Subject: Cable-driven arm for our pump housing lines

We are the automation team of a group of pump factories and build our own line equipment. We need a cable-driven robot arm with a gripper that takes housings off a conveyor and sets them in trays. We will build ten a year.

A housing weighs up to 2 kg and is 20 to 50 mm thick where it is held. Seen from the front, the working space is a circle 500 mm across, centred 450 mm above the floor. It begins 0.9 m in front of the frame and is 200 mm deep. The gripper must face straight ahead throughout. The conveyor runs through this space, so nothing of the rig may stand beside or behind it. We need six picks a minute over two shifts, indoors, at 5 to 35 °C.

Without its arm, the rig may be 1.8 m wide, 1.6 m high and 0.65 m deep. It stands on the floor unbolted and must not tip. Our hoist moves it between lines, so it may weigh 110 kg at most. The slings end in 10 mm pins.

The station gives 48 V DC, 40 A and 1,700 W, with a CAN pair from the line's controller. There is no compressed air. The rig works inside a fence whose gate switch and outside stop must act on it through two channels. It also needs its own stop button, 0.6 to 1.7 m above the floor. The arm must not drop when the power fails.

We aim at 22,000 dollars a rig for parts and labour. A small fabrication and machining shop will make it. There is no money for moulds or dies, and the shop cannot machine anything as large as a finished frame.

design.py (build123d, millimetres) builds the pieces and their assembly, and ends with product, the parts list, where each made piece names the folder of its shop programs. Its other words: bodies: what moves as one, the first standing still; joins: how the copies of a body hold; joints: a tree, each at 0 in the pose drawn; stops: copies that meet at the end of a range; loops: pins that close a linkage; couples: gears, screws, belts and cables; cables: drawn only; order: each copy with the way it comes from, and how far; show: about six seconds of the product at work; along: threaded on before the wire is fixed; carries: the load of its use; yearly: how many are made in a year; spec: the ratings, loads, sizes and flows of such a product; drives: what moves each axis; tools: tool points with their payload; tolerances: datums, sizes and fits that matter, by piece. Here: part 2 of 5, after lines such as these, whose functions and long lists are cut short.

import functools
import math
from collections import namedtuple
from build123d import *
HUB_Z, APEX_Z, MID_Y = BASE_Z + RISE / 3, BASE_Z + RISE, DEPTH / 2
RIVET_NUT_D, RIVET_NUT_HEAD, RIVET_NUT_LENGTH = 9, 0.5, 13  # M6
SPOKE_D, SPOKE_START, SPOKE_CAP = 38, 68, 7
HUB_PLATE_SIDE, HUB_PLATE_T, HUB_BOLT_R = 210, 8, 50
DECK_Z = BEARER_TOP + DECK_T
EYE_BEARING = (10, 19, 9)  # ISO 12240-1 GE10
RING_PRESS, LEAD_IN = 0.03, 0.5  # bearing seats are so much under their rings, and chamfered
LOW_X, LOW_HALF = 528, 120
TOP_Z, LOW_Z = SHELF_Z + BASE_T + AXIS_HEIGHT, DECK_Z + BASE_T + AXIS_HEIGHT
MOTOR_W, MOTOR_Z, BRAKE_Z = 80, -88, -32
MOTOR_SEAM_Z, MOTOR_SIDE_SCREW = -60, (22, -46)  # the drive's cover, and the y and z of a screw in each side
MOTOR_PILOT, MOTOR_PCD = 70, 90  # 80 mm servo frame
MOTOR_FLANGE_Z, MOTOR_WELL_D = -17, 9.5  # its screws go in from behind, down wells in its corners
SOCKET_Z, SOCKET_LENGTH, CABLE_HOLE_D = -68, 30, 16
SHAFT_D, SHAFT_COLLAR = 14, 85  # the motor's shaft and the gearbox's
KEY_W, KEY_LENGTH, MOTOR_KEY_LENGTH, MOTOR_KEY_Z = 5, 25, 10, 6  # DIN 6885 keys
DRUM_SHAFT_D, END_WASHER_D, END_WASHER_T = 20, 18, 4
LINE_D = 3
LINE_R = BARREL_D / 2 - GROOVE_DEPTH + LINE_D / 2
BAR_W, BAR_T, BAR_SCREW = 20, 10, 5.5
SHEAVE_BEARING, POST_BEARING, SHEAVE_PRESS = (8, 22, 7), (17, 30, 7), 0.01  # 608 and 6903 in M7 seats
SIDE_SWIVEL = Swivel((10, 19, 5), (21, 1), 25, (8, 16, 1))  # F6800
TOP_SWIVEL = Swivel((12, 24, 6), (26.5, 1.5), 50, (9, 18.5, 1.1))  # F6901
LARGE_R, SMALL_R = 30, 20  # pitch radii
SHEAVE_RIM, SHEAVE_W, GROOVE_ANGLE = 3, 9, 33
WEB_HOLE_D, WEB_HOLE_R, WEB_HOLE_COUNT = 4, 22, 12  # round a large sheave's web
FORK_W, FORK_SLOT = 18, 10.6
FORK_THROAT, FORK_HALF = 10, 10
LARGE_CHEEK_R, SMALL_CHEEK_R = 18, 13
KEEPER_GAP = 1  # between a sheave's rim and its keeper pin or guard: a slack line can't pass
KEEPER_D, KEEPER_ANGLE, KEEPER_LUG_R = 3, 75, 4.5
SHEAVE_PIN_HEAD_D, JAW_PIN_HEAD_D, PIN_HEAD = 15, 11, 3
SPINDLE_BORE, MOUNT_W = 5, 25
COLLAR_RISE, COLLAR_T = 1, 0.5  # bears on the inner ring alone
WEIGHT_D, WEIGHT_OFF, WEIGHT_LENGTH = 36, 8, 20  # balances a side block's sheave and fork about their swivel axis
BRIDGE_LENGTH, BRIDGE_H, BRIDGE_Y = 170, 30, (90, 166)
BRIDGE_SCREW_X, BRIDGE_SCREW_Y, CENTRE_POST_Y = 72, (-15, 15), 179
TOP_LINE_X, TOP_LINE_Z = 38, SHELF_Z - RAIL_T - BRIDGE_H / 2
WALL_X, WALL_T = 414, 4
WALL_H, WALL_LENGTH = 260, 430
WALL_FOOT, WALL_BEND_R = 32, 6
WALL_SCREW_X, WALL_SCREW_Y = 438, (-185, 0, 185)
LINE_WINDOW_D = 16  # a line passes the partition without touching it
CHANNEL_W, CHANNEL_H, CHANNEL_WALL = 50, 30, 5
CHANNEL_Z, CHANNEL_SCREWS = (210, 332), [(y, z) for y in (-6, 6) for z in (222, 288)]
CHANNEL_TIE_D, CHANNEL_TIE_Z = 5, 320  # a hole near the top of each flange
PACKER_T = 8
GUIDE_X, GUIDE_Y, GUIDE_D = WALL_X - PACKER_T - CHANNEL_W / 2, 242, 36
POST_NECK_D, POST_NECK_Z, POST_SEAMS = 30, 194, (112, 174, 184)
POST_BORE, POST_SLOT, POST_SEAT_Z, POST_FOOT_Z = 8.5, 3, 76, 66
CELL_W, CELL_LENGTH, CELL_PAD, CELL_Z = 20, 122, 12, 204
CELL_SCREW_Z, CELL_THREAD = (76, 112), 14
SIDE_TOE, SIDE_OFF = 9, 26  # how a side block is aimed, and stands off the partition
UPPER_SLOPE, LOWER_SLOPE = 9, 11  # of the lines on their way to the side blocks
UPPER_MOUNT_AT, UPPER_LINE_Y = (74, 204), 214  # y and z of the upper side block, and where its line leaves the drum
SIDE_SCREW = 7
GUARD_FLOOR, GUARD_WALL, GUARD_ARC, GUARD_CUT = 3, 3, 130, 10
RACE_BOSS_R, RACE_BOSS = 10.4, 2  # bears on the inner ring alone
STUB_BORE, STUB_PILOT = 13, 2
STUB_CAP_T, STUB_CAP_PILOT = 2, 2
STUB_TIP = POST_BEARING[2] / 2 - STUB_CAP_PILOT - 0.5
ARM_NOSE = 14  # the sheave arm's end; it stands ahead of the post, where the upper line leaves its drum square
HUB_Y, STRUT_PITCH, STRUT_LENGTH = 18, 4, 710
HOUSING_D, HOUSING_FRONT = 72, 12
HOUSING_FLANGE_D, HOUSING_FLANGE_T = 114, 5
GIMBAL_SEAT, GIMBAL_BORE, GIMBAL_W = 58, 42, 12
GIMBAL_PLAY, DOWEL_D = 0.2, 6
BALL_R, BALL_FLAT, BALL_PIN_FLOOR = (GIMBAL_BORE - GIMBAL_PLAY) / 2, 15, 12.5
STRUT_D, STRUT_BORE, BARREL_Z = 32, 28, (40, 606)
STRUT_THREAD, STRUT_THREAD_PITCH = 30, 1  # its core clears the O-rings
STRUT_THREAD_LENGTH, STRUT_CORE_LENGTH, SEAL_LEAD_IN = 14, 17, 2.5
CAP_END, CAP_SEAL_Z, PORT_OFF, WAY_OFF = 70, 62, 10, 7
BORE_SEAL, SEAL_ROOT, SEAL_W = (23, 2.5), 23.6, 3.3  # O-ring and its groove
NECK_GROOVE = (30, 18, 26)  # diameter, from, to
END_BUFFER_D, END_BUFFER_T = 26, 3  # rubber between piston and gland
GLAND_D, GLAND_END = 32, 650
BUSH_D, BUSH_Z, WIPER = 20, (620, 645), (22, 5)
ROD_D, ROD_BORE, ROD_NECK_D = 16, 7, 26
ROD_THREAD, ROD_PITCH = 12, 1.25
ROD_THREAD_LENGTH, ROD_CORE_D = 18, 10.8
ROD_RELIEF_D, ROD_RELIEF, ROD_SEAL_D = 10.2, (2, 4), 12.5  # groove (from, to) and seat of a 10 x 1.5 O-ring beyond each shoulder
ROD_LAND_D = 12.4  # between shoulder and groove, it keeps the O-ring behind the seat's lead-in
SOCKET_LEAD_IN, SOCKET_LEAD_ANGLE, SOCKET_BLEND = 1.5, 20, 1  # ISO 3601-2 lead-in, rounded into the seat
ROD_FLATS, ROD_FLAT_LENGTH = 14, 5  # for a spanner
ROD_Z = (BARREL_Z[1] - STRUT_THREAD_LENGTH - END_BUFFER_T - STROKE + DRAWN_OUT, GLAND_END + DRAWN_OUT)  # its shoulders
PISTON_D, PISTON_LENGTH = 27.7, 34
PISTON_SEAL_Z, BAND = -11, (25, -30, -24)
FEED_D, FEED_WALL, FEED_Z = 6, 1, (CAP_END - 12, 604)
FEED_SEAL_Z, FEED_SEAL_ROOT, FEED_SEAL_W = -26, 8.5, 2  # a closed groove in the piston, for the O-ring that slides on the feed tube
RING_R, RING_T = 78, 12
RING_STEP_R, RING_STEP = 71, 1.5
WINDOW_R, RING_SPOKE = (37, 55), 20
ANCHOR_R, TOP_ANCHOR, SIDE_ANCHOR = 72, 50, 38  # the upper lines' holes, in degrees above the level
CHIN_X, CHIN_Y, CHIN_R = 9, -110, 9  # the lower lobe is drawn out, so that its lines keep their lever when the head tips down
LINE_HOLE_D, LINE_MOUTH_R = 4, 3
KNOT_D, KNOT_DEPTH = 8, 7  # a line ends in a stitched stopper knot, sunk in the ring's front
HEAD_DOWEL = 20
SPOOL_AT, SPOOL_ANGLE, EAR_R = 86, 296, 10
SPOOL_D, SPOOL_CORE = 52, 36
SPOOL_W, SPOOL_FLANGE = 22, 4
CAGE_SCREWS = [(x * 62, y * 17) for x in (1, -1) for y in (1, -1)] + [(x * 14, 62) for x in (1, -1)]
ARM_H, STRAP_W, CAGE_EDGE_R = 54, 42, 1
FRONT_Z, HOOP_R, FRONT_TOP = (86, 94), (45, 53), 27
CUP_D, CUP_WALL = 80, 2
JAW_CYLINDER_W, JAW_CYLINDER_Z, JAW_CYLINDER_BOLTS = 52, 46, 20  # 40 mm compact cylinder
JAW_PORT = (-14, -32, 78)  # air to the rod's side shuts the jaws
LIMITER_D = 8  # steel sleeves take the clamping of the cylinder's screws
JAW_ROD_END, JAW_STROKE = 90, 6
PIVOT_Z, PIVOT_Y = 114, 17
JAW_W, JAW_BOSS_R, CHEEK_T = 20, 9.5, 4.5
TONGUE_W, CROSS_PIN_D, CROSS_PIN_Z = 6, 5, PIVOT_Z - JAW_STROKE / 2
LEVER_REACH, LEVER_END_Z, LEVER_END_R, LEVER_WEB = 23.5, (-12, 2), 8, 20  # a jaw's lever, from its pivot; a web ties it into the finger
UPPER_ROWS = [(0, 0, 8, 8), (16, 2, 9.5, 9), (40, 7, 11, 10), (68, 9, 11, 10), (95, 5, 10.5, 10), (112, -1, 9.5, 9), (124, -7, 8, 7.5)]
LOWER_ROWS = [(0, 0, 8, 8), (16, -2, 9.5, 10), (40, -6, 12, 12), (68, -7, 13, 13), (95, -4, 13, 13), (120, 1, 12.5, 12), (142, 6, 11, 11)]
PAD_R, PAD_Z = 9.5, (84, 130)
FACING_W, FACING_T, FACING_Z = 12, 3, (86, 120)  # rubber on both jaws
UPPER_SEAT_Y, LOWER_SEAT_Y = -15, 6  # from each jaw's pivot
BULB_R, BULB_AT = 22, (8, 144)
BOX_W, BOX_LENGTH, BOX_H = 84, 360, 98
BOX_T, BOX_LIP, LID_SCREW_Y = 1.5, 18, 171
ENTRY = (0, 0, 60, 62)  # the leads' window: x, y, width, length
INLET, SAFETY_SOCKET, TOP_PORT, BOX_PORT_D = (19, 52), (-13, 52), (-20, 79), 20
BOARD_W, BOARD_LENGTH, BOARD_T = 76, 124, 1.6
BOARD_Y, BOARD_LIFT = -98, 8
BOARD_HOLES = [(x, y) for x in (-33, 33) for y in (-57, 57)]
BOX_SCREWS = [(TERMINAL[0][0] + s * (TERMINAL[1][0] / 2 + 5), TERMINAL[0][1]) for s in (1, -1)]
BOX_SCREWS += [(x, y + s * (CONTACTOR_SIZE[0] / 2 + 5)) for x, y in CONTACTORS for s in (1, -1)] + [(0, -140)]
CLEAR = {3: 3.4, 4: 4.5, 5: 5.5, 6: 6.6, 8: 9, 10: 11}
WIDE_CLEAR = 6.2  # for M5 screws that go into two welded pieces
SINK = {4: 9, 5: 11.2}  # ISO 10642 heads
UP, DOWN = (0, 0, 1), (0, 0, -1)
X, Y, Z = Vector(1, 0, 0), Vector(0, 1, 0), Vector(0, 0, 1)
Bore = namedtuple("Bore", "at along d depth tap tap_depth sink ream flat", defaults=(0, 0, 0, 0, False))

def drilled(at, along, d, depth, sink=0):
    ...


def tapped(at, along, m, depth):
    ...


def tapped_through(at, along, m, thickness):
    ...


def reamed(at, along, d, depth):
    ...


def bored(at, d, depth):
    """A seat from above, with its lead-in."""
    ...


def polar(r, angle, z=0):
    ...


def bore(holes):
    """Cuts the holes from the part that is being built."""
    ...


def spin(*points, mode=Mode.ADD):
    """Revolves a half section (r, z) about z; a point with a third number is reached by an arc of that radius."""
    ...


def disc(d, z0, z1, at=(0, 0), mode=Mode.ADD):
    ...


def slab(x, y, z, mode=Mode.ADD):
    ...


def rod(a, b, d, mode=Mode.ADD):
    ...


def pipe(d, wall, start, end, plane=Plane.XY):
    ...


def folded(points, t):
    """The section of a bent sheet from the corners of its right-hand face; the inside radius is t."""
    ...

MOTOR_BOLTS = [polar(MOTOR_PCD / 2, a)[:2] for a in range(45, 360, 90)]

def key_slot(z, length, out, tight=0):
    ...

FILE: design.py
def make_end_washer():
    with BuildPart() as washer:
        spin((CLEAR[5] / 2, 0), (END_WASHER_D / 2, 0), (END_WASHER_D / 2, END_WASHER_T), (SINK[5] / 2, END_WASHER_T),
             (CLEAR[5] / 2, END_WASHER_T - (SINK[5] - CLEAR[5]) / 2))
    return washer.part


# ================================================================ line guides
def groove(pitch_r):
    """The flanks and round root of a sheave's groove, as (r, z) from +z to -z."""
    a, r = math.radians(GROOVE_ANGLE), LINE_D / 2
    root = (pitch_r - r * math.sin(a), r * math.cos(a))
    rim = (pitch_r + SHEAVE_RIM, root[1] + (pitch_r + SHEAVE_RIM - root[0]) * math.tan(a))
    return [rim, root, (root[0], -root[1], -r), (rim[0], -rim[1])]


WEB_HOLES = [drilled(polar(WEB_HOLE_R, k * 360 / WEB_HOLE_COUNT, SHEAVE_W / 2), DOWN, WEB_HOLE_D, SHEAVE_W + 2) for k in range(WEB_HOLE_COUNT)]


def sheave(pitch_r, sizes):
    h, seat, R, floor = SHEAVE_W / 2, (sizes[1] - SHEAVE_PRESS) / 2, pitch_r + SHEAVE_RIM, -sizes[2] / 2
    with BuildPart() as wheel:
        spin((seat + 0.5, h), (R, h), *groove(pitch_r), (R, -h), (seat - 1.25, -h), (seat - 1.25, floor), (seat, floor), (seat, h - 0.5))
    return wheel.part


def make_large_sheave():
    with BuildPart() as wheel:
        add(sheave(LARGE_R, SHEAVE_BEARING))
        bore(WEB_HOLES)
    return wheel.part


def make_small_sheave():
    return sheave(SMALL_R, SHEAVE_BEARING)


def make_post_sheave():
    return sheave(SMALL_R, POST_BEARING)


def sheave_reach(pitch_r):
    return FORK_THROAT + 2 + pitch_r + SHEAVE_RIM


def keeper_place(pitch_r):
    return Vector(sheave_reach(pitch_r), -pitch_r) + Vector(polar(pitch_r + SHEAVE_RIM + KEEPER_GAP + KEEPER_D / 2, KEEPER_ANGLE))


def fork_holes(pitch_r, swivel):
    return [reamed((0, 0, 0), (1, 0, 0), swivel.bearing[0], FORK_THROAT + 4),
            reamed(tuple(keeper_place(pitch_r) + Z * FORK_W / 2), DOWN, KEEPER_D - 0.02, FORK_W + 3)]


def fork_outline(pitch_r, cheek_r):
    """x is the swivel axis, on which the line comes in; the sheave's pin lies pitch_r beside it, and a lug takes the keeper pin."""
    pin, lug = Vector(sheave_reach(pitch_r), -pitch_r), keeper_place(pitch_r)
    top, heel = Vector(FORK_THROAT, FORK_HALF), Vector(0, -FORK_HALF)

    def normal(centre, p, r, hand):
        return (p - centre).normalized().rotate(Axis.Z, hand * math.degrees(math.acos(r / (p - centre).length)))

    over, ahead, under = normal(lug, top, KEEPER_LUG_R, -1), normal(pin, lug, cheek_r - KEEPER_LUG_R, -1), normal(pin, heel, cheek_r, 1)
    with BuildSketch() as outline:
        with BuildLine():
            Polyline(lug + over * KEEPER_LUG_R, top, (0, FORK_HALF), heel, pin + under * cheek_r)
            ThreePointArc(pin + under * cheek_r, pin + pin.normalized() * cheek_r, pin + ahead * cheek_r)
            Line(pin + ahead * cheek_r, lug + ahead * KEEPER_LUG_R)
            RadiusArc(lug + ahead * KEEPER_LUG_R, lug + over * KEEPER_LUG_R, -KEEPER_LUG_R)
        make_face()
    return outline.sketch


def fork(pitch_r, cheek_r, swivel):
    with BuildPart() as block:
        extrude(fork_outline(pitch_r, cheek_r), FORK_W / 2, both=True)
        slab((FORK_THROAT, 100), (-100, 100), (-FORK_SLOT / 2, FORK_SLOT / 2), Mode.SUBTRACT)
        disc(SHEAVE_BEARING[0], -FORK_W, FORK_W, (sheave_reach(pitch_r), -pitch_r), Mode.SUBTRACT)
        bore(fork_holes(pitch_r, swivel))
    return block.part


def make_large_fork():
    return fork(LARGE_R, LARGE_CHEEK_R, TOP_SWIVEL)


def make_small_fork():
    return fork(SMALL_R, SMALL_CHEEK_R, SIDE_SWIVEL)


def block_off(swivel):
    """Between a fork and its mount."""
    return COLLAR_T + swivel.flange[1]


def spindle_back(swivel):
    """The rear bearing's face."""
    return -block_off(swivel) - swivel.span - swivel.flange[1]


def spindle_groove(swivel):
    d, _, t = swivel.clip
    return d, spindle_back(swivel) - 0.45 - t, spindle_back(swivel) - 0.4


PIN_GROOVE = (6, -FORK_W - 1.05, -FORK_W - 0.3)  # for DIN 6799 - 6
WEIGHT_Z = spindle_back(SIDE_SWIVEL) - 3


def grooved(r, ring_groove):
    d, z0, z1 = ring_groove
    return [(r, z0), (d / 2, z0), (d / 2, z1), (r, z1)]


def spindle(swivel, end):
    """Pressed into the fork, it turns in two ball bearings; the line runs through it, and presses its collar on the front one."""
    d, r = swivel.bearing[0], SPINDLE_BORE / 2
    run, press, collar = (d - 0.01) / 2, (d + 0.04) / 2, d / 2 + COLLAR_RISE
    with BuildPart() as part:
        spin((r + 0.7, end), (run - 0.5, end), (run, end + 0.5), *grooved(run, spindle_groove(swivel)), (run, -COLLAR_T), (collar, -COLLAR_T),
             (collar, 0), (press, 0), (press, FORK_THROAT - 1), (press - 0.3, FORK_THROAT), (r + 0.7, FORK_THROAT), (r, FORK_THROAT - 0.7),
             (r, end + 0.7))
    return part.part


def make_top_spindle():
    return spindle(TOP_SWIVEL, spindle_back(TOP_SWIVEL) - 4)


def make_swivel_spindle():
    return spindle(SIDE_SWIVEL, WEIGHT_Z - WEIGHT_LENGTH)


WEIGHT_WALL = (WEIGHT_D - SIDE_SWIVEL.bearing[0]) / 2 - WEIGHT_OFF
WEIGHT_HOLES = [reamed((0, 0, 0), DOWN, SIDE_SWIVEL.bearing[0] + 0.02, WEIGHT_LENGTH + 3),
                tapped_through((0, WEIGHT_OFF - WEIGHT_D / 2, -WEIGHT_LENGTH / 2), (0, 1, 0), 5, WEIGHT_WALL)]


def make_counterweight():
    """Set opposite the sheave, so that even a lightly bent line turns the block into its plane."""
    with BuildPart() as weight:
        disc(WEIGHT_D, -WEIGHT_LENGTH, 0, (0, WEIGHT_OFF))
        bore(WEIGHT_HOLES)
    return weight.part


def clevis_pin(d, head_d, ring_groove):
    r, R, end = (d - 0.03) / 2, head_d / 2, ring_groove[1] - 2
    with BuildPart() as pin:
        spin((0, end), (r - 0.5, end), (r, end + 0.5), *grooved(r, ring_groove), (r, 0), (R, 0), (R, 1), (R - 3.5, PIN_HEAD, -7), (0, PIN_HEAD))
    return pin.part


def make_sheave_pin():
    return clevis_pin(SHEAVE_BEARING[0], SHEAVE_PIN_HEAD_D, PIN_GROOVE)


SWIVEL_PRESS = 0.01  # M7; the flanges take the thrust
BRIDGE_HOLES = [reamed((s * TOP_LINE_X, -TOP_SWIVEL.span / 2, 0), (0, 1, 0), TOP_SWIVEL.bearing[1] - SWIVEL_PRESS, TOP_SWIVEL.span + 4)
                for s in (1, -1)]
BRIDGE_HOLES += [drilled((s * BRIDGE_SCREW_X, y, -BRIDGE_H / 2), UP, WIDE_CLEAR, BRIDGE_H + 3) for s in (1, -1) for y in BRIDGE_SCREW_Y]
POST_HOLES = [drilled((s * BAR_SCREW, CENTRE_POST_Y - BRIDGE_Y[1], -BRIDGE_H / 2), UP, CLEAR[4], BRIDGE_H + 3) for s in (1, -1)]


def bridge(holes):
    with BuildPart() as bar:
        Box(BRIDGE_LENGTH, TOP_SWIVEL.span, BRIDGE_H)
        bore(holes)
    return bar.part


def make_front_bridge():
    return bridge(BRIDGE_HOLES)


def make_rear_bridge():
    return bridge(BRIDGE_HOLES + POST_HOLES)


SIDE_NORMAL = Vector(polar(1, 90 - SIDE_TOE))
SIDE_MIDDLE = (SIDE_OFF + SIDE_SWIVEL.span / 2 * SIDE_NORMAL.X) / SIDE_NORMAL.Y
SIDE_SCREWS = [tapped((-SIDE_SWIVEL.span / 2, SIDE_MIDDLE, s * SIDE_SCREW), tuple(-SIDE_NORMAL), 5, 10) for s in (1, -1)]
SIDE_BORE = reamed((0, 0, 0), (-1, 0, 0), SIDE_SWIVEL.bearing[1] - SWIVEL_PRESS, SIDE_SWIVEL.span + 4)


def make_side_mount():
    """Its slanted face lies on the partition and aims the swivel at the guide sheave."""
    with BuildPart() as mount:
        slab((-SIDE_SWIVEL.span, 0), (-MOUNT_W / 2, 2 * SIDE_OFF), (-MOUNT_W / 2, MOUNT_W / 2))
        split(bisect_by=Plane(SIDE_NORMAL * SIDE_OFF, z_dir=-SIDE_NORMAL))
        bore([SIDE_BORE, *SIDE_SCREWS])
    return mount.part


def drum_tangent(centre, toward, y, hand):
    """The point at y where a line to toward leaves the drum about centre; hand picks one of the two tangents."""
    dx, dz = toward.X - centre.X, toward.Z - centre.Z
    angle = math.atan2(dz, dx) + hand * math.acos(LINE_R / math.hypot(dx, dz))
    return Vector(centre.X + LINE_R * math.cos(angle), y, centre.Z + LINE_R * math.sin(angle))


def side_way(slope):
    return X * SIDE_NORMAL.X + (-Y).rotate(Axis.X, -slope) * SIDE_NORMAL.Y


# A side line runs square off its drum, round a guide sheave that is tilted into the plane of both its runs, and on through a side block.
# These are the right side's: where the line leaves the drum, its ways in and out, the sheave's centre, and the block's mount.
SideLine = namedtuple("SideLine", "drum comes goes centre mount")


def upper_line():
    goes, mount = side_way(UPPER_SLOPE), Vector(WALL_X - SIDE_OFF, *UPPER_MOUNT_AT)
    bend = mount + goes * ((UPPER_LINE_Y - mount.Y) / goes.Y)
    drum = drum_tangent(Vector(LOW_X, 0, LOW_Z), bend, UPPER_LINE_Y, -1)
    comes = (bend - drum).normalized()
    return SideLine(drum, comes, goes, bend + (goes - comes).normalized() * (SMALL_R / math.cos(math.radians(comes.get_angle(goes)) / 2)), mount)


def lower_line():
    goes, back = side_way(LOWER_SLOPE), Y.rotate(Axis.X, -LOWER_SLOPE) * SMALL_R
    centre = Vector(GUIDE_X, GUIDE_Y, LOW_Z - LINE_R - back.Z)
    start = centre + goes.cross(Z.rotate(Axis.X, -LOWER_SLOPE)) * SMALL_R
    return SideLine(centre + back + X * (LOW_X - GUIDE_X), -X, goes, centre, start + goes * ((WALL_X - SIDE_OFF - start.X) / goes.X))


RIGHT_LINES = [upper_line(), lower_line()]
SIDE_LINES = RIGHT_LINES + [SideLine(*(Vector(-v.X, v.Y, v.Z) for v in run)) for run in RIGHT_LINES]


def side_mount_plane(run):
    """Where a side block's line leaves its mount: x along the line, y toward the partition."""
    return Plane(run.mount, x_dir=run.goes, z_dir=run.goes.cross(X * run.mount.X))


def guide_plane(run, up, x_dir):
    axis = run.comes.cross(run.goes)
    return Plane(run.centre, x_dir=x_dir - axis * (x_dir.dot(axis) / axis.dot(axis)), z_dir=axis * (axis.Z * up))


STUB_RACE = POST_BEARING[2] / 2
STUB_FACE, GUARD_R = -STUB_RACE - RACE_BOSS - GUARD_FLOOR, SMALL_R + SHEAVE_RIM + KEEPER_GAP
GUARD_CUT_R = GUARD_R + GUARD_WALL / 2
GUARD_OPEN = GUARD_ARC / 2 + math.degrees(GUARD_CUT / 2 / GUARD_CUT_R)


def guard_blank():
    r, spigot, R, floor = STUB_BORE / 2, (POST_BEARING[0] - 0.01) / 2, GUARD_R + GUARD_WALL, -STUB_RACE - RACE_BOSS
    end, tip = STUB_FACE - STUB_PILOT, STUB_TIP
    with BuildPart() as blank:
        spin((r, end), (spigot - 0.5, end), (spigot, end + 0.5), (spigot, STUB_FACE), (R, STUB_FACE), (R, SHEAVE_W / 2), (GUARD_R, SHEAVE_W / 2),
             (GUARD_R, floor), (RACE_BOSS_R, floor), (RACE_BOSS_R, -STUB_RACE), (spigot, -STUB_RACE), (spigot, tip - 0.5), (spigot - 0.5, tip),
             (r, tip))
    return blank.part


def make_line_guard():
    """A guide sheave's stub axle, with a wall round the wrapped side (+x) that keeps a slack line in the groove."""
    with BuildPart() as guard:
        add(guard_blank())
        with BuildSketch():
            SlotArc(CenterArc((0, 0), GUARD_CUT_R, GUARD_OPEN, 360 - 2 * GUARD_OPEN, mode=Mode.PRIVATE), GUARD_CUT)
        extrude(amount=-STUB_FACE + 1, both=True, mode=Mode.SUBTRACT)
    return guard.part


def make_stub_cap():
    """Centred in a guide sheave's bearing, it clamps the inner ring alone."""
    r, pilot = CLEAR[10] / 2, (POST_BEARING[0] - 0.05) / 2
    with BuildPart() as cap:
        spin((r, -STUB_CAP_PILOT), (pilot - LEAD_IN, -STUB_CAP_PILOT), (pilot, LEAD_IN - STUB_CAP_PILOT), (pilot, 0), (RACE_BOSS_R, 0),
             (RACE_BOSS_R, STUB_CAP_T), (r, STUB_CAP_T))
    return cap.part


def stub_seat(plane):
    return Bore(tuple(plane.origin), tuple(-plane.z_dir), POST_BEARING[0], STUB_PILOT + 0.5, flat=True)


ARM_PLANE = guide_plane(RIGHT_LINES[0], 1, X)
ARM_TILT = math.degrees(math.asin(-ARM_PLANE.z_dir.X))
ARM_NORMAL = X.rotate(Axis.Y, ARM_TILT)
ARM_MIDDLE = STUB_FACE - MOUNT_W / 2
ARM_REACH = (WALL_X - ARM_PLANE.origin.X - ARM_MIDDLE * ARM_NORMAL.Z) / ARM_NORMAL.X
ARM_SCREWS = [tapped((ARM_REACH, s * (SIDE_SCREW + 1), ARM_MIDDLE), tuple(-ARM_NORMAL), 5, 10) for s in (1, -1)]
STUB_HOLE, ARM_SEAT = tapped_through((0, 0, STUB_FACE), DOWN, 10, MOUNT_W), stub_seat(Plane.XY.offset(STUB_FACE))


def make_sheave_arm():
    """Its slanted end lies on the partition, and holds an upper line's guide sheave in that line's plane."""
    with BuildPart() as arm:
        slab((-ARM_NOSE, 2 * ARM_REACH), (-MOUNT_W / 2, MOUNT_W / 2), (STUB_FACE, STUB_FACE - MOUNT_W))
        split(bisect_by=Plane((ARM_REACH, 0, ARM_MIDDLE), z_dir=-ARM_NORMAL))
        bore([STUB_HOLE, ARM_SEAT, *ARM_SCREWS])
    return arm.part


SIDE_SCREW_PLACES = [side_mount_plane(run).from_local_coords(h.at) for run in RIGHT_LINES for h in SIDE_SCREWS]
SIDE_SCREW_PLACES += [ARM_PLANE.from_local_coords(h.at) for h in ARM_SCREWS]
LINE_WINDOWS = [run.drum + run.comes * ((WALL_X + WALL_T / 2 - run.drum.X) / run.comes.X) for run in RIGHT_LINES]
WALL_HOLES = [(p.Y - MID_Y, p.Z - DECK_Z, d) for at, d in ((SIDE_SCREW_PLACES, CLEAR[5]), (LINE_WINDOWS, LINE_WINDOW_D)) for p in at]
WALL_HOLES += [(GUIDE_Y + y - MID_Y, z - DECK_Z, CLEAR[5]) for y, z in CHANNEL_SCREWS]


def partition(side):
    """Stands on x = 0 with its foot toward side; y runs along it from its middle."""
    with BuildPart() as wall:
        with BuildSketch(Plane.XZ) as section:
            Polygon(*[(side * x, z) for x, z in ((0, 0), (WALL_FOOT, 0), (WALL_FOOT, WALL_T), (WALL_T, WALL_T), (WALL_T, WALL_H),
                                                 (0, WALL_H))][::side], align=None)
            for corner, radius in ((WALL_T, WALL_BEND_R), (0, WALL_BEND_R + WALL_T)):
                fillet(section.vertices().sort_by_distance((side * corner, corner, 0))[0], radius)
        extrude(amount=WALL_LENGTH / 2, both=True)
        with BuildSketch(Plane.YZ):
            for y, z, d in WALL_HOLES:
                with Locations((y, z)):
                    Circle(d / 2)
        extrude(amount=WALL_T, both=True, mode=Mode.SUBTRACT)
        for y in WALL_SCREW_Y:
            disc(CLEAR[5], 0, WALL_T, (side * (WALL_SCREW_X - WALL_X), y), Mode.SUBTRACT)
    return wall.part


def make_right_partition():
    return partition(1)


def make_left_partition():
    return partition(-1)


CHANNEL_BACK = CELL_PAD + CHANNEL_WALL
CHANNEL_HOLES = [tapped_through((s * CHANNEL_W / 2, y, z), (-s, 0, 0), 5, CHANNEL_WALL) for s in (1, -1) for y, z in CHANNEL_SCREWS]
CELL_HOLES = [drilled((0, CHANNEL_BACK, CELL_Z + z), (0, -1, 0), CLEAR[8], CHANNEL_WALL + 3) for z in CELL_SCREW_Z]
CHANNEL_TIES = [drilled((s * CHANNEL_W / 2, 0, CHANNEL_TIE_Z), (-s, 0, 0), CHANNEL_TIE_D, CHANNEL_WALL + 2) for s in (1, -1)]


def make_cell_channel():
    with BuildPart() as channel:
        with BuildSketch(Plane.XY.offset(CHANNEL_Z[0])):
            with Locations((0, CHANNEL_BACK - CHANNEL_H / 2)):
                Rectangle(CHANNEL_W, CHANNEL_H)
            with Locations((0, CELL_PAD - CHANNEL_H / 2)):
                Rectangle(CHANNEL_W - 2 * CHANNEL_WALL, CHANNEL_H, mode=Mode.SUBTRACT)
        extrude(amount=CHANNEL_Z[1] - CHANNEL_Z[0])
        bore(CHANNEL_HOLES + CELL_HOLES + CHANNEL_TIES)
    return channel.part


PACKER_Z = (CHANNEL_Z[0], DECK_Z + WALL_H)
PACKER_HOLES = [drilled((*p, PACKER_T), DOWN, CLEAR[5], PACKER_T + 3) for p in CHANNEL_SCREWS]


def make_channel_packer():
    with BuildPart() as packer:
        slab((CHANNEL_BACK - CHANNEL_H, CHANNEL_BACK), PACKER_Z, (0, PACKER_T))
        bore(PACKER_HOLES)
    return packer.part


POST_PLANE = Plane((0, 0, RIGHT_LINES[1].centre.Z), x_dir=X, z_dir=Z.rotate(Axis.X, -LOWER_SLOPE))  # of the lower line's sheave
POST_FACE = Plane(POST_PLANE.offset(-STUB_FACE).origin, x_dir=X, z_dir=-POST_PLANE.z_dir)
POST_FOOT_FACE = POST_PLANE.offset(-STUB_RACE - STUB_CAP_T)
POST_TOP, POST_RECESS_D = CELL_Z + POST_SLOT, 14
POST_GROOVES = [(GUIDE_D - 2, z, z + 1.5) for z in POST_SEAMS]


def post_blank():
    r, R, neck, low = POST_BORE / 2, GUIDE_D / 2, POST_NECK_D / 2, math.floor(POST_FACE.origin.Z - 4)
    with BuildPart() as blank:
        spin((r, low), (R, low), *[p for seam in POST_GROOVES for p in grooved(R, seam)], (R, POST_NECK_Z - 1), (neck, POST_NECK_Z),
             (neck, POST_TOP - 2), (neck - 2, POST_TOP, -2), (r, POST_TOP))
    return blank.part


def make_guide_post():
    """Hangs on a load cell, whose end clocks it, and carries the lower line's sheave alone: the cell reads that one line."""
    with BuildPart() as post:
        add(post_blank())
        split(bisect_by=POST_FACE, keep=Keep.BOTTOM)
        slab((-CELL_W / 2 - 0.1, CELL_W / 2 + 0.1), (-GUIDE_D, GUIDE_D), (CELL_Z, POST_TOP), Mode.SUBTRACT)
        bore([stub_seat(POST_FACE)])
    return post.part


def post_foot_blank():
    r, R, high = POST_BORE / 2, GUIDE_D / 2, math.ceil(POST_FOOT_FACE.origin.Z + 4)
    with BuildPart() as blank:
        spin((r, POST_SEAT_Z), (POST_RECESS_D / 2, POST_SEAT_Z), (POST_RECESS_D / 2, POST_FOOT_Z), (R - 4, POST_FOOT_Z), (R, POST_FOOT_Z + 4, -4),
             (R, high), (r, high))
    return blank.part


def make_post_foot():
    with BuildPart() as foot:
        add(post_foot_blank())
        split(bisect_by=POST_FOOT_FACE, keep=Keep.BOTTOM)
    return foot.part


# ================================================================ hub, strut and head
TIGHT_D, RUNNING_D = DOWEL_D - 0.02, DOWEL_D + 0.03
HOUSING_BACK = -(SPOKE_D / 2 + HUB_PLATE_T - HUB_Y)
HOUSING_PINS = [reamed((0, s * HOUSING_D / 2, 0), (0, -s, 0), TIGHT_D, 11) for s in (1, -1)]
HOUSING_HOLES = [drilled(polar(HUB_BOLT_R, a, HOUSING_BACK - HOUSING_FLANGE_T), UP, CLEAR[6], HOUSING_FLANGE_T + 3) for a in range(0, 360, 90)]

def make_hub_housing():
    r, R, back = GIMBAL_SEAT / 2, HOUSING_D / 2, HOUSING_BACK - HOUSING_FLANGE_T
    with BuildPart() as housing:
        spin((r + 1, back), (HOUSING_FLANGE_D / 2, back), (HOUSING_FLANGE_D / 2, HOUSING_BACK), (R, HOUSING_BACK), (R, HOUSING_FRONT - 3),
             (R - 3, HOUSING_FRONT, -3), (r + 2, HOUSING_FRONT), (r, HOUSING_FRONT - 2), (r, back + 1))
        bore(HOUSING_PINS + HOUSING_HOLES)
    return housing.part


GIMBAL_R = (GIMBAL_SEAT - GIMBAL_PLAY) / 2
GIMBAL_HOLES = [reamed(polar(GIMBAL_R, a), polar(-1, a), RUNNING_D, 12) for a in range(0, 360, 90)]


def make_gimbal_ring():
    h, r = GIMBAL_W / 2, GIMBAL_BORE / 2
    edge = math.sqrt(GIMBAL_R**2 - h**2)
    with BuildPart() as ring:
        spin((r + 1, -h), (edge, -h), (edge, h, -GIMBAL_R), (r + 1, h), (r, h - 1), (r, 1 - h))
        bore(GIMBAL_HOLES)
    return ring.part


BALL_PINS = [reamed((s * BALL_R, 0, 0), (-s, 0, 0), TIGHT_D, BALL_R - BALL_PIN_FLOOR + 1.5) for s in (1, -1)]
BALL_EDGE = math.sqrt(BALL_R**2 - BALL_FLAT**2)
CAP_PORTS = [tapped((0, y, -BALL_FLAT), UP, 5, 6) for y in (0, -PORT_OFF)]
CAP_WAYS = [drilled((0, -PORT_OFF, -BALL_FLAT), UP, 4.2, 47), drilled((0, -WAY_OFF, CAP_END), DOWN, 4.5, 45)]
CAP_FEED = [drilled((0, 0, -BALL_FLAT), UP, 4.2, 42), drilled((0, 0, CAP_END), DOWN, 4.5, 45),
            reamed((0, 0, CAP_END), DOWN, FEED_D + 0.03, CAP_END - FEED_Z[0] + 1.5)]
THREAD_RELIEF = 3
CAP_RELIEF = (STRUT_THREAD - 1.6, BARREL_Z[0], BARREL_Z[0] + THREAD_RELIEF)
CAP_SEAL = (SEAL_ROOT, CAP_SEAL_Z - SEAL_W / 2, CAP_SEAL_Z + SEAL_W / 2)


def make_strut_cap():
    """The ball of the hub's gimbal; it shuts the barrel and takes the air for strut and jaws."""
    R, t, land, end = STRUT_D / 2, STRUT_THREAD / 2, (STRUT_BORE - 0.1) / 2, BARREL_Z[0] + STRUT_THREAD_LENGTH - 1
    with BuildPart() as cap:
        spin((0, -BALL_FLAT), (BALL_EDGE, -BALL_FLAT), (R, math.sqrt(BALL_R**2 - R**2), -BALL_R), *grooved(R, NECK_GROOVE), (R, BARREL_Z[0]),
             *grooved(t, CAP_RELIEF)[1:], (t, end - t + land), (land, end),
             *grooved(land, CAP_SEAL), (land, CAP_END - 1), (land - 1, CAP_END), (0, CAP_END))
        bore(BALL_PINS + CAP_PORTS + CAP_WAYS + CAP_FEED)
        for h in CAP_WAYS:  # the drills' points, where the two ways meet
            add(Solid.make_cone(h.d / 2, 0, 0.3 * h.d, Plane(h.at, z_dir=h.along).offset(h.depth)), mode=Mode.SUBTRACT)
    return cap.part


def make_strut_barrel():
    """The piston's O-ring and wear band run in its bore, which is honed, hard anodised and greased."""
    (z0, z1), t, core, r = BARREL_Z, STRUT_THREAD / 2, (STRUT_THREAD - STRUT_THREAD_PITCH) / 2, STRUT_BORE / 2
    with BuildPart() as tube:
        mouth = [(t, 0), (t, STRUT_THREAD_LENGTH), (core, STRUT_THREAD_LENGTH), (core, STRUT_CORE_LENGTH), (r, STRUT_CORE_LENGTH + SEAL_LEAD_IN)]
        spin((STRUT_D / 2, z0), (STRUT_D / 2, z1), *[(x, z1 - z) for x, z in mouth], *[(x, z0 + z) for x, z in mouth[::-1]])
    return tube.part


GLAND_RELIEF = (STRUT_THREAD - 1.6, BARREL_Z[1] - THREAD_RELIEF, BARREL_Z[1])
GLAND_VENTS = [drilled((s * GLAND_D / 2, 0, BARREL_Z[1] + 7), (-s, 0, 0), 3, 9) for s in (1, -1)]  # they also take a pin spanner
GLAND_BORE = 17


def make_gland():
    start, t, R = BARREL_Z[1] - STRUT_THREAD_LENGTH, STRUT_THREAD / 2, GLAND_D / 2
    with BuildPart() as gland:
        spin((GLAND_BORE / 2, start), (t - 1, start), (t, start + 1), *grooved(t, GLAND_RELIEF)[:3], (R, BARREL_Z[1]), (R, GLAND_END - 1),
             (R - 1, GLAND_END),
             (WIPER[0] / 2, GLAND_END), (WIPER[0] / 2, BUSH_Z[1]), (BUSH_D / 2, BUSH_Z[1]), (BUSH_D / 2, BUSH_Z[0]), (GLAND_BORE / 2, BUSH_Z[0]))
        bore(GLAND_VENTS)
    return gland.part


def make_end_buffer():
    with BuildPart() as buffer:
        pipe(END_BUFFER_D, (END_BUFFER_D - GLAND_BORE) / 2, 0, END_BUFFER_T)
    return buffer.part


def make_rod_bush():
    r, R = ROD_D / 2, (BUSH_D + 0.05) / 2
    with BuildPart() as bush:
        spin((r, BUSH_Z[0]), (R - 0.4, BUSH_Z[0]), (R, BUSH_Z[0] + 1), (R, BUSH_Z[1]), (r, BUSH_Z[1]))
    return bush.part


PISTON_SEAL = (SEAL_ROOT, PISTON_SEAL_Z - SEAL_W / 2, PISTON_SEAL_Z + SEAL_W / 2)
FEED_SEAL = (FEED_SEAL_ROOT, FEED_SEAL_Z - FEED_SEAL_W / 2, FEED_SEAL_Z + FEED_SEAL_W / 2)
PISTON_BORE, PISTON_MOUTH, PISTON_CORE = 6.3, 1, ROD_THREAD_LENGTH + 3
PISTON_HOLES = [drilled((s * 8, 0, -PISTON_LENGTH), UP, 3, 5) for s in (1, -1)]  # for a pin spanner
SOCKET_FLARE = SOCKET_LEAD_IN * math.tan(math.radians(SOCKET_LEAD_ANGLE))
SOCKET_MOUTH_R = ROD_SEAL_D / 2 + SOCKET_FLARE
ROD_SOCKET = [(SOCKET_MOUTH_R, 0), (ROD_SEAL_D / 2, SOCKET_LEAD_IN), (ROD_SEAL_D / 2, ROD_RELIEF[1]), (ROD_THREAD / 2, ROD_RELIEF[1]),
              (ROD_THREAD / 2, ROD_THREAD_LENGTH), (ROD_CORE_D / 2, ROD_THREAD_LENGTH)]


def blend_lead_in(part, z):
    """Rounds the edge at z, where a rod socket's lead-in meets the O-ring's seat."""
    fillet(part.edges().filter_by(GeomType.CIRCLE).filter_by_position(Axis.Z, z - 0.01, z + 0.01), SOCKET_BLEND)


def make_piston():
    r, R, floor = PISTON_BORE / 2, PISTON_D / 2, -PISTON_CORE
    with BuildPart() as piston:
        spin((r + PISTON_MOUTH, -PISTON_LENGTH), (R - 1, -PISTON_LENGTH), (R, 1 - PISTON_LENGTH), *grooved(R, BAND), *grooved(R, PISTON_SEAL),
             (R, -1), (R - 1, 0), *[(x, -z) for x, z in ROD_SOCKET], (ROD_CORE_D / 2, floor), (r, floor), *grooved(r, FEED_SEAL)[::-1],
             (r, PISTON_MOUTH - PISTON_LENGTH))
        blend_lead_in(piston, -SOCKET_LEAD_IN)
        bore(PISTON_HOLES)
    return piston.part


ROD_GROUND_D, ROD_NOSE_D = ROD_D - 0.05, 10


def make_piston_rod():
    """Hollow: the jaws' air goes through it."""
    (z0, z1), t, r = ROD_Z, ROD_THREAD / 2, ROD_BORE / 2
    end = [(ROD_GROUND_D / 2, 0), (ROD_LAND_D / 2, 0), *grooved(ROD_LAND_D / 2, (ROD_RELIEF_D, *ROD_RELIEF))[:3], (t, ROD_RELIEF[1]),
           (t, ROD_THREAD_LENGTH - 2), (ROD_NOSE_D / 2, ROD_THREAD_LENGTH - 1), (ROD_NOSE_D / 2, PISTON_CORE - 0.2), (r, PISTON_CORE - 0.2)]
    with BuildPart() as part:
        spin(*[(x, z1 + z) for x, z in end], *[(x, z0 - z) for x, z in end[::-1]])
        for s in (1, -1):
            slab((s * ROD_FLATS / 2, s * ROD_D), (-ROD_D, ROD_D), (z1 - ROD_FLAT_LENGTH, z1), Mode.SUBTRACT)
    return part.part


def make_feed_tube():
    """Its front end has an ISO 3601-2 lead-in for the piston's O-ring."""
    (z0, z1), r, R = FEED_Z, FEED_D / 2 - FEED_WALL, FEED_D / 2
    with BuildPart() as tube:
        spin((r, z0), (R, z0), (R, z1 - SOCKET_LEAD_IN), (R - SOCKET_FLARE, z1), (r, z1))
    return tube.part


ROD_END_BACK = ROD_Z[1] - STRUT_LENGTH
ROD_END_PORT = tapped((0, 0, BALL_FLAT), DOWN, 5, 6)
ROD_END_WAY = 4.2


def make_rod_end():
    R, floor = ROD_NECK_D / 2, ROD_END_BACK + PISTON_CORE + 1
    with BuildPart() as end:
        spin((R - 1, ROD_END_BACK), (R, ROD_END_BACK + 1), (R, -math.sqrt(BALL_R**2 - R**2)), (BALL_EDGE, BALL_FLAT, -BALL_R),
             (ROD_END_WAY / 2, BALL_FLAT), (ROD_END_WAY / 2, floor), (ROD_CORE_D / 2, floor), *[(r, ROD_END_BACK + z) for r, z in ROD_SOCKET[::-1]])
        blend_lead_in(end, ROD_END_BACK + SOCKET_LEAD_IN)
        bore(BALL_PINS + [ROD_END_PORT])
    return end.part


SPOOL_PLACE = polar(SPOOL_AT, SPOOL_ANGLE)[:2]
RING_SEAT = bored((0, 0, RING_T / 2), GIMBAL_SEAT, RING_T)
RING_PINS = [hole for s, rim in ((1, RING_R), (-1, CHIN_R - CHIN_Y))
             for hole in (drilled((0, s * rim, 0), (0, -s, 0), DOWEL_D + 1, rim - GIMBAL_BORE / 2 - HEAD_DOWEL - 2),
                          reamed((0, s * (GIMBAL_BORE / 2 + HEAD_DOWEL + 2), 0), (0, -s, 0), TIGHT_D, HEAD_DOWEL))]
# Lines: 1 and 2 top right and left, 3 and 4 right upper and lower, 5 and 6 left upper and lower.
LINE_ENDS = [polar(ANCHOR_R, TOP_ANCHOR)[:2], polar(ANCHOR_R, 180 - TOP_ANCHOR)[:2], polar(ANCHOR_R, SIDE_ANCHOR)[:2], (CHIN_X, CHIN_Y),
             polar(ANCHOR_R, 180 - SIDE_ANCHOR)[:2], (-CHIN_X, CHIN_Y)]
KNOT_POCKETS = [drilled((*p, RING_T / 2), DOWN, KNOT_D, KNOT_DEPTH) for p in LINE_ENDS]
LINE_HOLES = [drilled((*p, -RING_T / 2), UP, LINE_HOLE_D, RING_T + 3) for p in LINE_ENDS]
RING_HOLES = [drilled((*p, RING_T / 2), DOWN, CLEAR[4], RING_T + 3) for p in CAGE_SCREWS]
RING_HOLES += [drilled((*SPOOL_PLACE, RING_T / 2), DOWN, CLEAR[6], RING_T + 3)]


def ring_outline():
    with BuildSketch() as windows:
        Circle(WINDOW_R[1])
        Circle(WINDOW_R[0], mode=Mode.SUBTRACT)
        Rectangle(RING_SPOKE, 2 * RING_R, mode=Mode.SUBTRACT)
        fillet(windows.vertices(), 5)
    with BuildSketch() as outline:
        Circle(RING_R)
        with Locations(SPOOL_PLACE):
            Circle(EAR_R)
        with Locations((0, CHIN_Y - CHIN_R)):
            RectangleRounded(2 * (CHIN_X + CHIN_R), -CHIN_Y, CHIN_R, align=(Align.CENTER, Align.MIN))
        fillet([v for v in outline.vertices() if v.Y < -10 and abs(math.hypot(v.X, v.Y) - RING_R) < 0.01], 4)
        add(windows.sketch, mode=Mode.SUBTRACT)
    return outline.sketch


def make_head_ring():
    r, back = LINE_HOLE_D / 2, -RING_T / 2
    with BuildPart() as mouth:  # a line bends over a radius where it leaves its hole
        spin((0, back), (r + LINE_MOUTH_R, back), (r, back + LINE_MOUTH_R, LINE_MOUTH_R), (0, back + LINE_MOUTH_R))
    with BuildPart() as ring:
        extrude(ring_outline(), RING_T / 2, both=True)
        with BuildSketch(Plane.XY.offset(RING_T / 2)):
            Circle(2 * RING_R)
            Circle(RING_STEP_R, mode=Mode.SUBTRACT)
        extrude(amount=-RING_STEP, mode=Mode.SUBTRACT)
        bore([RING_SEAT, *KNOT_POCKETS, *RING_PINS, *LINE_HOLES, *RING_HOLES])
        with Locations(LINE_ENDS):
            add(mouth.part, mode=Mode.SUBTRACT)
    return ring.part


SPOOL_HOLE = tapped((0, 0, 0), DOWN, 6, 14)
SPOOL_EYE = drilled(polar(SPOOL_CORE / 2 + 3, 90, -SPOOL_W), UP, LINE_HOLE_D, SPOOL_FLANGE + 2)  # the line's end is knotted here
SPOOL_GROOVE = (SPOOL_CORE, SPOOL_FLANGE - SPOOL_W, -SPOOL_FLANGE)


def make_trim_spool():
    """Stores the lower right line's spare length, beyond its stopper knot; its screw clamps it to the head ring."""
    R = SPOOL_D / 2
    with BuildPart() as spool:
        spin((0, -SPOOL_W), (R, -SPOOL_W), *grooved(R, SPOOL_GROOVE), (R, -1), (R - 1, 0), (0, 0))
        bore([SPOOL_HOLE, SPOOL_EYE])
    return spool.part


JAW_BOLTS = [(x * JAW_CYLINDER_BOLTS, y * JAW_CYLINDER_BOLTS) for x in (1, -1) for y in (1, -1)]
CLEVIS = (JAW_W / 2 + 0.3, JAW_W / 2 + 0.3 + CHEEK_T)
CAGE_PIVOTS = [drilled((CLEVIS[1], s * PIVOT_Y, PIVOT_Z), (-1, 0, 0), DOWEL_D + 0.3, 2 * CLEVIS[1]) for s in (1, -1)]
JAW_PIN_GROOVE = (5, -2 * CLEVIS[1] - 1.25, -2 * CLEVIS[1] - 0.5)  # for DIN 6799 - 5
INSERT_LENGTH = 8


def make_jaw_pin():
    return clevis_pin(DOWEL_D, JAW_PIN_HEAD_D, JAW_PIN_GROOVE)


def make_head_cage():
    foot, (f0, f1) = RING_T / 2, FRONT_Z
    with BuildPart() as cage:
        with BuildSketch(Plane.XZ) as arm:
            with BuildLine():
                Polyline((56, 22), (56, foot), (68, foot), (68, 20), (65, 23))
                Spline((65, 23), (65, 36), (61, 48))
                Polyline((61, 48), (63, 52))
                Spline((63, 52), (61, 74), (HOOP_R[1] - 1, f1 - 1))
                Polyline((HOOP_R[1] - 1, f1 - 1), (HOOP_R[0] - 5, f1 - 1), (HOOP_R[0] - 5, f0))
                Spline((HOOP_R[0] - 5, f0), (53, 66), (56, 22))
            make_face()
            mirror(about=Plane.YZ)
        extrude(amount=ARM_H / 2, both=True)
        with BuildSketch(Plane.YZ):
            with BuildLine():
                Polyline((56, 20), (56, foot), (68, foot), (68, 18))
                Spline((68, 18), (63, 50), (HOOP_R[1] + 1, f1 - 1))
                Polyline((HOOP_R[1] + 1, f1 - 1), (HOOP_R[0] + 1, f1 - 1))
                Spline((HOOP_R[0] + 1, f1 - 1), (56, 54), (56, 20))
            make_face()
        extrude(amount=STRAP_W / 2, both=True)
        fillet(cage.edges().filter_by(GeomType.BSPLINE), CAGE_EDGE_R)
        with BuildSketch(Plane.XY.offset(f0)):
            Circle(HOOP_R[0] + 1)
            with Locations((0, FRONT_TOP)):
                Rectangle(120, 60, align=(Align.CENTER, Align.MIN), mode=Mode.SUBTRACT)
            Circle(10, mode=Mode.SUBTRACT)
            with Locations(JAW_BOLTS):
                Circle(LIMITER_D / 2 + 0.15, mode=Mode.SUBTRACT)
        extrude(amount=f1 - f0)
        spin((HOOP_R[0], f0 - 2), (HOOP_R[1], f0 - 2), (HOOP_R[1], f1), (HOOP_R[1] - 3, f1 + 3, -3), (HOOP_R[0], f1 + 3))
        for s in (1, -1):
            with BuildSketch(Plane.YZ.offset(s * CLEVIS[0])) as cheek:
                with Locations((0, f1)):
                    Rectangle(2 * FRONT_TOP, PIVOT_Z + 10 - f1, align=(Align.CENTER, Align.MIN))
                fillet(cheek.vertices().group_by(Axis.Y)[-1], 9.5)
                with Locations((0, CROSS_PIN_Z)):
                    Circle(CLEAR[5] / 2, mode=Mode.SUBTRACT)  # the cross pin is pressed in through here
            extrude(amount=s * CHEEK_T)
        for p in CAGE_SCREWS:
            disc(5, foot, foot + INSERT_LENGTH + 2, p, Mode.SUBTRACT)  # for M4 heat-set inserts
        bore(CAGE_PIVOTS)
    return cage.part


CUP_HOLES = [drilled((*p, JAW_CYLINDER_Z), DOWN, d, CUP_WALL + 1) for p, d in ((JAW_BOLTS[1], CLEAR[6]), (JAW_BOLTS[2], CLEAR[6]), (JAW_PORT[:2], 5))]


def make_gimbal_cup():
    """Screwed to the jaw cylinder's back, it covers the front of the head's gimbal and the loop of the jaws' hose."""
    R, mouth, top = CUP_D / 2, RING_T / 2 + 0.5, JAW_CYLINDER_Z
    with BuildPart() as cup:
        spin((0, top - CUP_WALL), (R - CUP_WALL, top - CUP_WALL), (R - CUP_WALL, mouth), (R, mouth), (R, top - 1), (R - 1, top), (0, top))
        bore(CUP_HOLES)
    return cup.part


YOKE_D, YOKE_SHANK, YOKE_STUD, YOKE_END = 11, 9, 10, CROSS_PIN_Z + 5 - JAW_ROD_END
YOKE_RELIEF = (6.2, -2, 0)
YOKE_HOLE = reamed((TONGUE_W / 2, 0, CROSS_PIN_Z - JAW_ROD_END), (-1, 0, 0), CROSS_PIN_D - 0.02, TONGUE_W + 3)


def make_push_yoke():
    R = YOKE_D / 2
    with BuildPart() as yoke:
        spin((0, -YOKE_STUD), (3.2, -YOKE_STUD), (4, 0.8 - YOKE_STUD), *grooved(4, YOKE_RELIEF)[:3], (R, 0), (R, YOKE_END - 1), (R - 1, YOKE_END),
             (0, YOKE_END))
        for s in (1, -1):
            slab((s * TONGUE_W / 2, s * 10), (-10, 10), (YOKE_SHANK, 40), Mode.SUBTRACT)
        bore([YOKE_HOLE])
    return yoke.part


def jaw(side, rows):
    """Its pivot is the x axis; side is 1 for the upper jaw, -1 for the lower. A slotted lever reaches the cross pin."""
    pin, play = Vector(-side * PIVOT_Y, CROSS_PIN_Z - PIVOT_Z), 0.3
    lean = math.degrees(math.atan2(pin.Y, pin.X))
    with BuildPart() as finger:
        for z, y, half_w, half_h in rows:
            with BuildSketch(Plane.XY.offset(z)):
                with Locations((0, y)):
                    Ellipse(half_w + 0.01, half_h)
        loft()
        rod((-JAW_W / 2, 0, 0), (JAW_W / 2, 0, 0), 2 * JAW_BOSS_R)
        with BuildSketch(Plane.YZ.offset(side * (TONGUE_W / 2 + play))) as arm:
            corners = [(0, -JAW_BOSS_R), *[(-side * LEVER_REACH, z) for z in LEVER_END_Z], (0, LEVER_WEB)]
            Polygon(*corners[::-side], align=None)
            fillet([v for v in arm.vertices() if abs(v.X) > JAW_BOSS_R], LEVER_END_R)
            with Locations(pin):
                SlotCenterToCenter(1.5, CROSS_PIN_D + play, rotation=lean, mode=Mode.SUBTRACT)
        extrude(amount=side * (JAW_W / 2 - TONGUE_W / 2 - play))
        if side > 0:
            with Locations((0, PAD_R - 1.5 - PIVOT_Y, sum(PAD_Z) / 2)):
                Cylinder(PAD_R, PAD_Z[1] - PAD_Z[0])
            slab((-20, 20), (-PIVOT_Y, -40), (PAD_Z[0] - 5, 200), Mode.SUBTRACT)  # meets the lower jaw's bulb
            slab((-20, 20), (UPPER_SEAT_Y, -40), (PAD_Z[0] - 5, FACING_Z[1] + 0.5), Mode.SUBTRACT)
        else:
            with Locations((0, *BULB_AT)):
                Sphere(BULB_R, rotation=(0, 90, 0))
            slab((-30, 30), (PIVOT_Y, 60), (PAD_Z[0] - 5, PAD_Z[1] + 1), Mode.SUBTRACT)  # seat for the upper jaw's pad
            slab((-30, 30), (LOWER_SEAT_Y, 60), (FACING_Z[0] - 0.5, FACING_Z[1] + 0.5), Mode.SUBTRACT)
        rod((-JAW_W, 0, 0), (JAW_W, 0, 0), DOWEL_D + play, Mode.SUBTRACT)
    return finger.part


def make_upper_jaw():
    return jaw(1, UPPER_ROWS)


def make_lower_jaw():
    return jaw(-1, LOWER_ROWS)


def make_jaw_facing():
    with BuildPart() as facing_strip:
        with BuildSketch():
            RectangleRounded(FACING_W, FACING_Z[1] - FACING_Z[0], 2)
        extrude(amount=FACING_T)
    return facing_strip.part


# ================================================================ control box
STANDOFF_D, CLINCH_D, INLET_D = 4.2, 4.2, 20.3
BOX_FLOOR_HOLES = [(p, CLEAR[4]) for p in BOX_SCREWS] + [((x, y + BOARD_Y), STANDOFF_D) for x, y in BOARD_HOLES]
BOX_WALL_HOLES = [(INLET, INLET_D), (SAFETY_SOCKET, INLET_D), (TOP_PORT, BOX_PORT_D)]


def make_control_box():
    h, y = BOX_H, BOX_LENGTH / 2
    with BuildPart() as box:
        extrude(Plane.YZ * folded([(BOX_LIP - y, h), (-y, h), (-y, 0), (y, 0), (y, h), (y - BOX_LIP, h)], BOX_T), BOX_W / 2, both=True)
        for p, d in BOX_FLOOR_HOLES:
            disc(d, 0, BOX_T, p, Mode.SUBTRACT)
        with BuildSketch():
            with Locations(ENTRY[:2]):
                RectangleRounded(*ENTRY[2:], 4)
        extrude(amount=BOX_T, mode=Mode.SUBTRACT)
        for s in (1, -1):
            disc(CLINCH_D, h - BOX_T, h, (0, s * LID_SCREW_Y), Mode.SUBTRACT)
        for (x, z), d in BOX_WALL_HOLES:
            rod((x, y - BOX_T, z), (x, y, z), d, Mode.SUBTRACT)
    return box.part


LID_HALF, LID_DROP = BOX_W / 2 + 0.5 + BOX_T, BOX_H - 0.5
LID_HOLES = [((0, s * LID_SCREW_Y), CLEAR[3]) for s in (1, -1)]


def make_box_lid():
    with BuildPart() as lid:
        extrude(Plane.XZ * folded([(LID_HALF, -LID_DROP), (LID_HALF, BOX_T), (-LID_HALF, BOX_T), (-LID_HALF, -LID_DROP)], BOX_T),
                BOX_LENGTH / 2, both=True)
        for p, d in LID_HOLES:
            disc(d, 0, BOX_T, p, Mode.SUBTRACT)
    return lid.part


def make_controller_board():
    with BuildPart() as board:
        with BuildSketch():
            Rectangle(BOARD_W, BOARD_LENGTH)
            with Locations(BOARD_HOLES):
                Circle(1.6, mode=Mode.SUBTRACT)
        extrude(amount=BOARD_T)
    return board.part


# ================================================================ bought parts
HEADS = {"cap": {3: (5.5, 3), 4: (7, 4), 5: (8.5, 5), 6: (10, 6), 8: (13, 8), 10: (16, 10)},
         "button": {3: (5.7, 1.65), 4: (7.6, 2.2), 5: (9.5, 2.75), 6: (10.5, 3.3), 8: (14, 4.4), 10: (17.5, 5.5)},
         "sunk": {4: (8.96, 2.48), 5: (11.2, 3.1)}}
KEYS = {"cap": {3: 2.5, 4: 3, 5: 4, 6: 5, 8: 6, 10: 8}, "button": {3: 2, 4: 2.5, 5: 3, 6: 4, 8: 5, 10: 6}, "sunk": {4: 2.5, 5: 3}}
UNIT_FOOT = 3
STANDARDS = {"cap": "ISO4762", "button": "ISO7380", "sunk": "ISO10642"}


@functools.cache
def screw(kind, m, length):
    (d, k), r = HEADS[kind][m], m / 2
    head = {"cap": [(r, 0), (d / 2, 0), (d / 2, k), (0, k)], "button": [(r, 0), (d / 2, 0), (d / 2, 0.15 * k), (0.4 * m, k, -0.6 * d), (0, k)],
            "sunk": [(r, -k), (d / 2, 0), (0, 0)]}[kind]
    with BuildPart() as part:
        spin((0, -length), (r, -length), *head)
        with BuildSketch(Plane.XY.offset(head[-1][1])):
            RegularPolygon(KEYS[kind][m] / 2, 6, major_radius=False)
        extrude(amount=-0.55 * k, mode=Mode.SUBTRACT)
    return part.part


@functools.cache
def ring(inside, outside, width, start=0):
    with BuildPart() as part:
        pipe(outside, (outside - inside) / 2, start, start + width)
    return part.part


def race(sizes, inner):
    d, D, w = sizes
    parting = d + 0.32 * (D - d)
    return ring(d, parting, w) if inner else ring(parting + 0.1, D, w)


def ball_race(sizes, inner):
    """A thin-section bearing's ring; the balls are drawn as one bead on the inner ring."""
    d, D, w = sizes
    with BuildPart() as part:
        add(race(sizes, inner))
        with Locations((0, 0, w / 2)):
            Torus((d + D) / 4, 0.3 * w + 0.03 * (not inner), mode=Mode.ADD if inner else Mode.SUBTRACT)
    return part.part


def flanged_race(swivel):
    with BuildPart() as part:
        add(ball_race(swivel.bearing, False))
        pipe(swivel.flange[0], (swivel.flange[0] - swivel.bearing[1]) / 2, 0, swivel.flange[1])
    return part.part


def e_clip(groove_d, outside, t):
    with BuildPart() as clip:
        pipe(outside, (outside - groove_d) / 2, 0, t)
        slab((0, outside), (-0.42 * groove_d, 0.42 * groove_d), (0, t), Mode.SUBTRACT)
    return clip.part


def o_ring(inside, cord):
    with BuildPart() as part:
        Torus((inside + cord) / 2, cord / 2)
    return part.part


def dowel(d, length):
    with BuildPart() as pin:
        spin((0, 0), (0.4 * d, 0), (d / 2, 0.6), (d / 2, length - 0.6), (0.4 * d, length), (0, length))
    return pin.part


def pull_dowel(length):
    """A gimbal's pin, which an M4 screw draws out again."""
    with BuildPart() as pin:
        add(dowel(DOWEL_D, length))
        disc(4, length - 6, length, mode=Mode.SUBTRACT)
    return pin.part


def nut(m, flats, height):
    with BuildPart() as part:
        with BuildSketch():
            RegularPolygon(flats / 2, 6, major_radius=False)
            Circle(m / 2, mode=Mode.SUBTRACT)
        extrude(amount=height)
    return part.part


def make_lock_nut():
    with BuildPart() as part:
        add(nut(10, 16, 8.4))
        spin((5, 8.4), (7.5, 8.4), (6.4, 11.4), (5, 11.4))
    return part.part


def make_rivet_nut():
    R = RIVET_NUT_D / 2
    with BuildPart() as part:
        spin((3, -RIVET_NUT_LENGTH), (R, -RIVET_NUT_LENGTH), (R, 0), (R + 0.75, 0), (R + 0.75, RIVET_NUT_HEAD), (3, RIVET_NUT_HEAD))
    return part.part


def make_eye_bearing():
    d, D, w = EYE_BEARING
    with BuildPart() as bearing:
        spin((d / 2, 1.5), (D / 2 - 3, 1.5), (D / 2 - 2, 0), (D / 2, 0), (D / 2, w), (D / 2 - 2, w), (D / 2 - 2.5, w - 1), (d / 2 + 1, w + 1),
             (d / 2, w + 1))
    return bearing.part


def frame_block(z0, z1):
    with BuildSketch(Plane.XY.offset(z0)) as square:
        RectangleRounded(MOTOR_W, MOTOR_W, 6)
    extrude(square.sketch, z1 - z0)


def make_motor_case():
    with BuildPart() as case:
        frame_block(MOTOR_Z, BRAKE_Z)
        chamfer(case.edges().group_by(Axis.Z)[0], 2)
        disc(MOTOR_PILOT, BRAKE_Z, BRAKE_Z + 3)
        rod((0, 1 - MOTOR_W / 2, SOCKET_Z), (0, -MOTOR_W / 2 - SOCKET_LENGTH, SOCKET_Z), 15)  # keyed M12 hybrid socket with its plug
        disc(70, MOTOR_Z + 4, BRAKE_Z - 6, mode=Mode.SUBTRACT)
        disc(SHAFT_D + 0.1, BRAKE_Z - 6, BRAKE_Z + 3, mode=Mode.SUBTRACT)
        with BuildSketch(Plane.XY.offset(MOTOR_SEAM_Z)):
            Rectangle(MOTOR_W + 2, MOTOR_W + 2)
            RectangleRounded(MOTOR_W - 1.6, MOTOR_W - 1.6, 5.2, mode=Mode.SUBTRACT)
        extrude(amount=1, mode=Mode.SUBTRACT)
        for s in (1, -1):
            with BuildSketch(Plane((s * MOTOR_W / 2, *MOTOR_SIDE_SCREW), z_dir=(-s, 0, 0))):
                Circle(4)
                Circle(3.4, mode=Mode.SUBTRACT)
                RegularPolygon(1.5, 6, major_radius=False)
            extrude(amount=2, mode=Mode.SUBTRACT)
        for p in MOTOR_BOLTS:
            disc(MOTOR_WELL_D, MOTOR_Z, BRAKE_Z, p, Mode.SUBTRACT)
    return case.part


def make_motor_stator():
    with BuildPart() as stator:
        pipe(70, 12.5, -66, -42)
        with BuildSketch(Plane.XY.offset(-66)):
            with PolarLocations(27, 12):
                Rectangle(10, 5)
        extrude(amount=24, mode=Mode.SUBTRACT)
    return stator.part


def make_motor_drive():
    """The CAN servo drive and its magnetic encoder, in the motor's back."""
    with BuildPart() as drive:
        disc(70, -82, -80.4)
        slab((-4, 4), (-4, 4), (-80.4, -79))
        for a in range(30, 360, 60):
            disc(8, -80.4, -72, polar(26, a)[:2])
    return drive.part


def make_motor_rotor():
    r = SHAFT_D / 2
    with BuildPart() as rotor:
        spin((0, -78), (r, -78), (r, -65), (22, -65), (22, -43), (r, -43), (r, 13), (0, 13))
        add(key_slot(MOTOR_KEY_Z, MOTOR_KEY_LENGTH, 4, tight=0.03), mode=Mode.SUBTRACT)
    return rotor.part
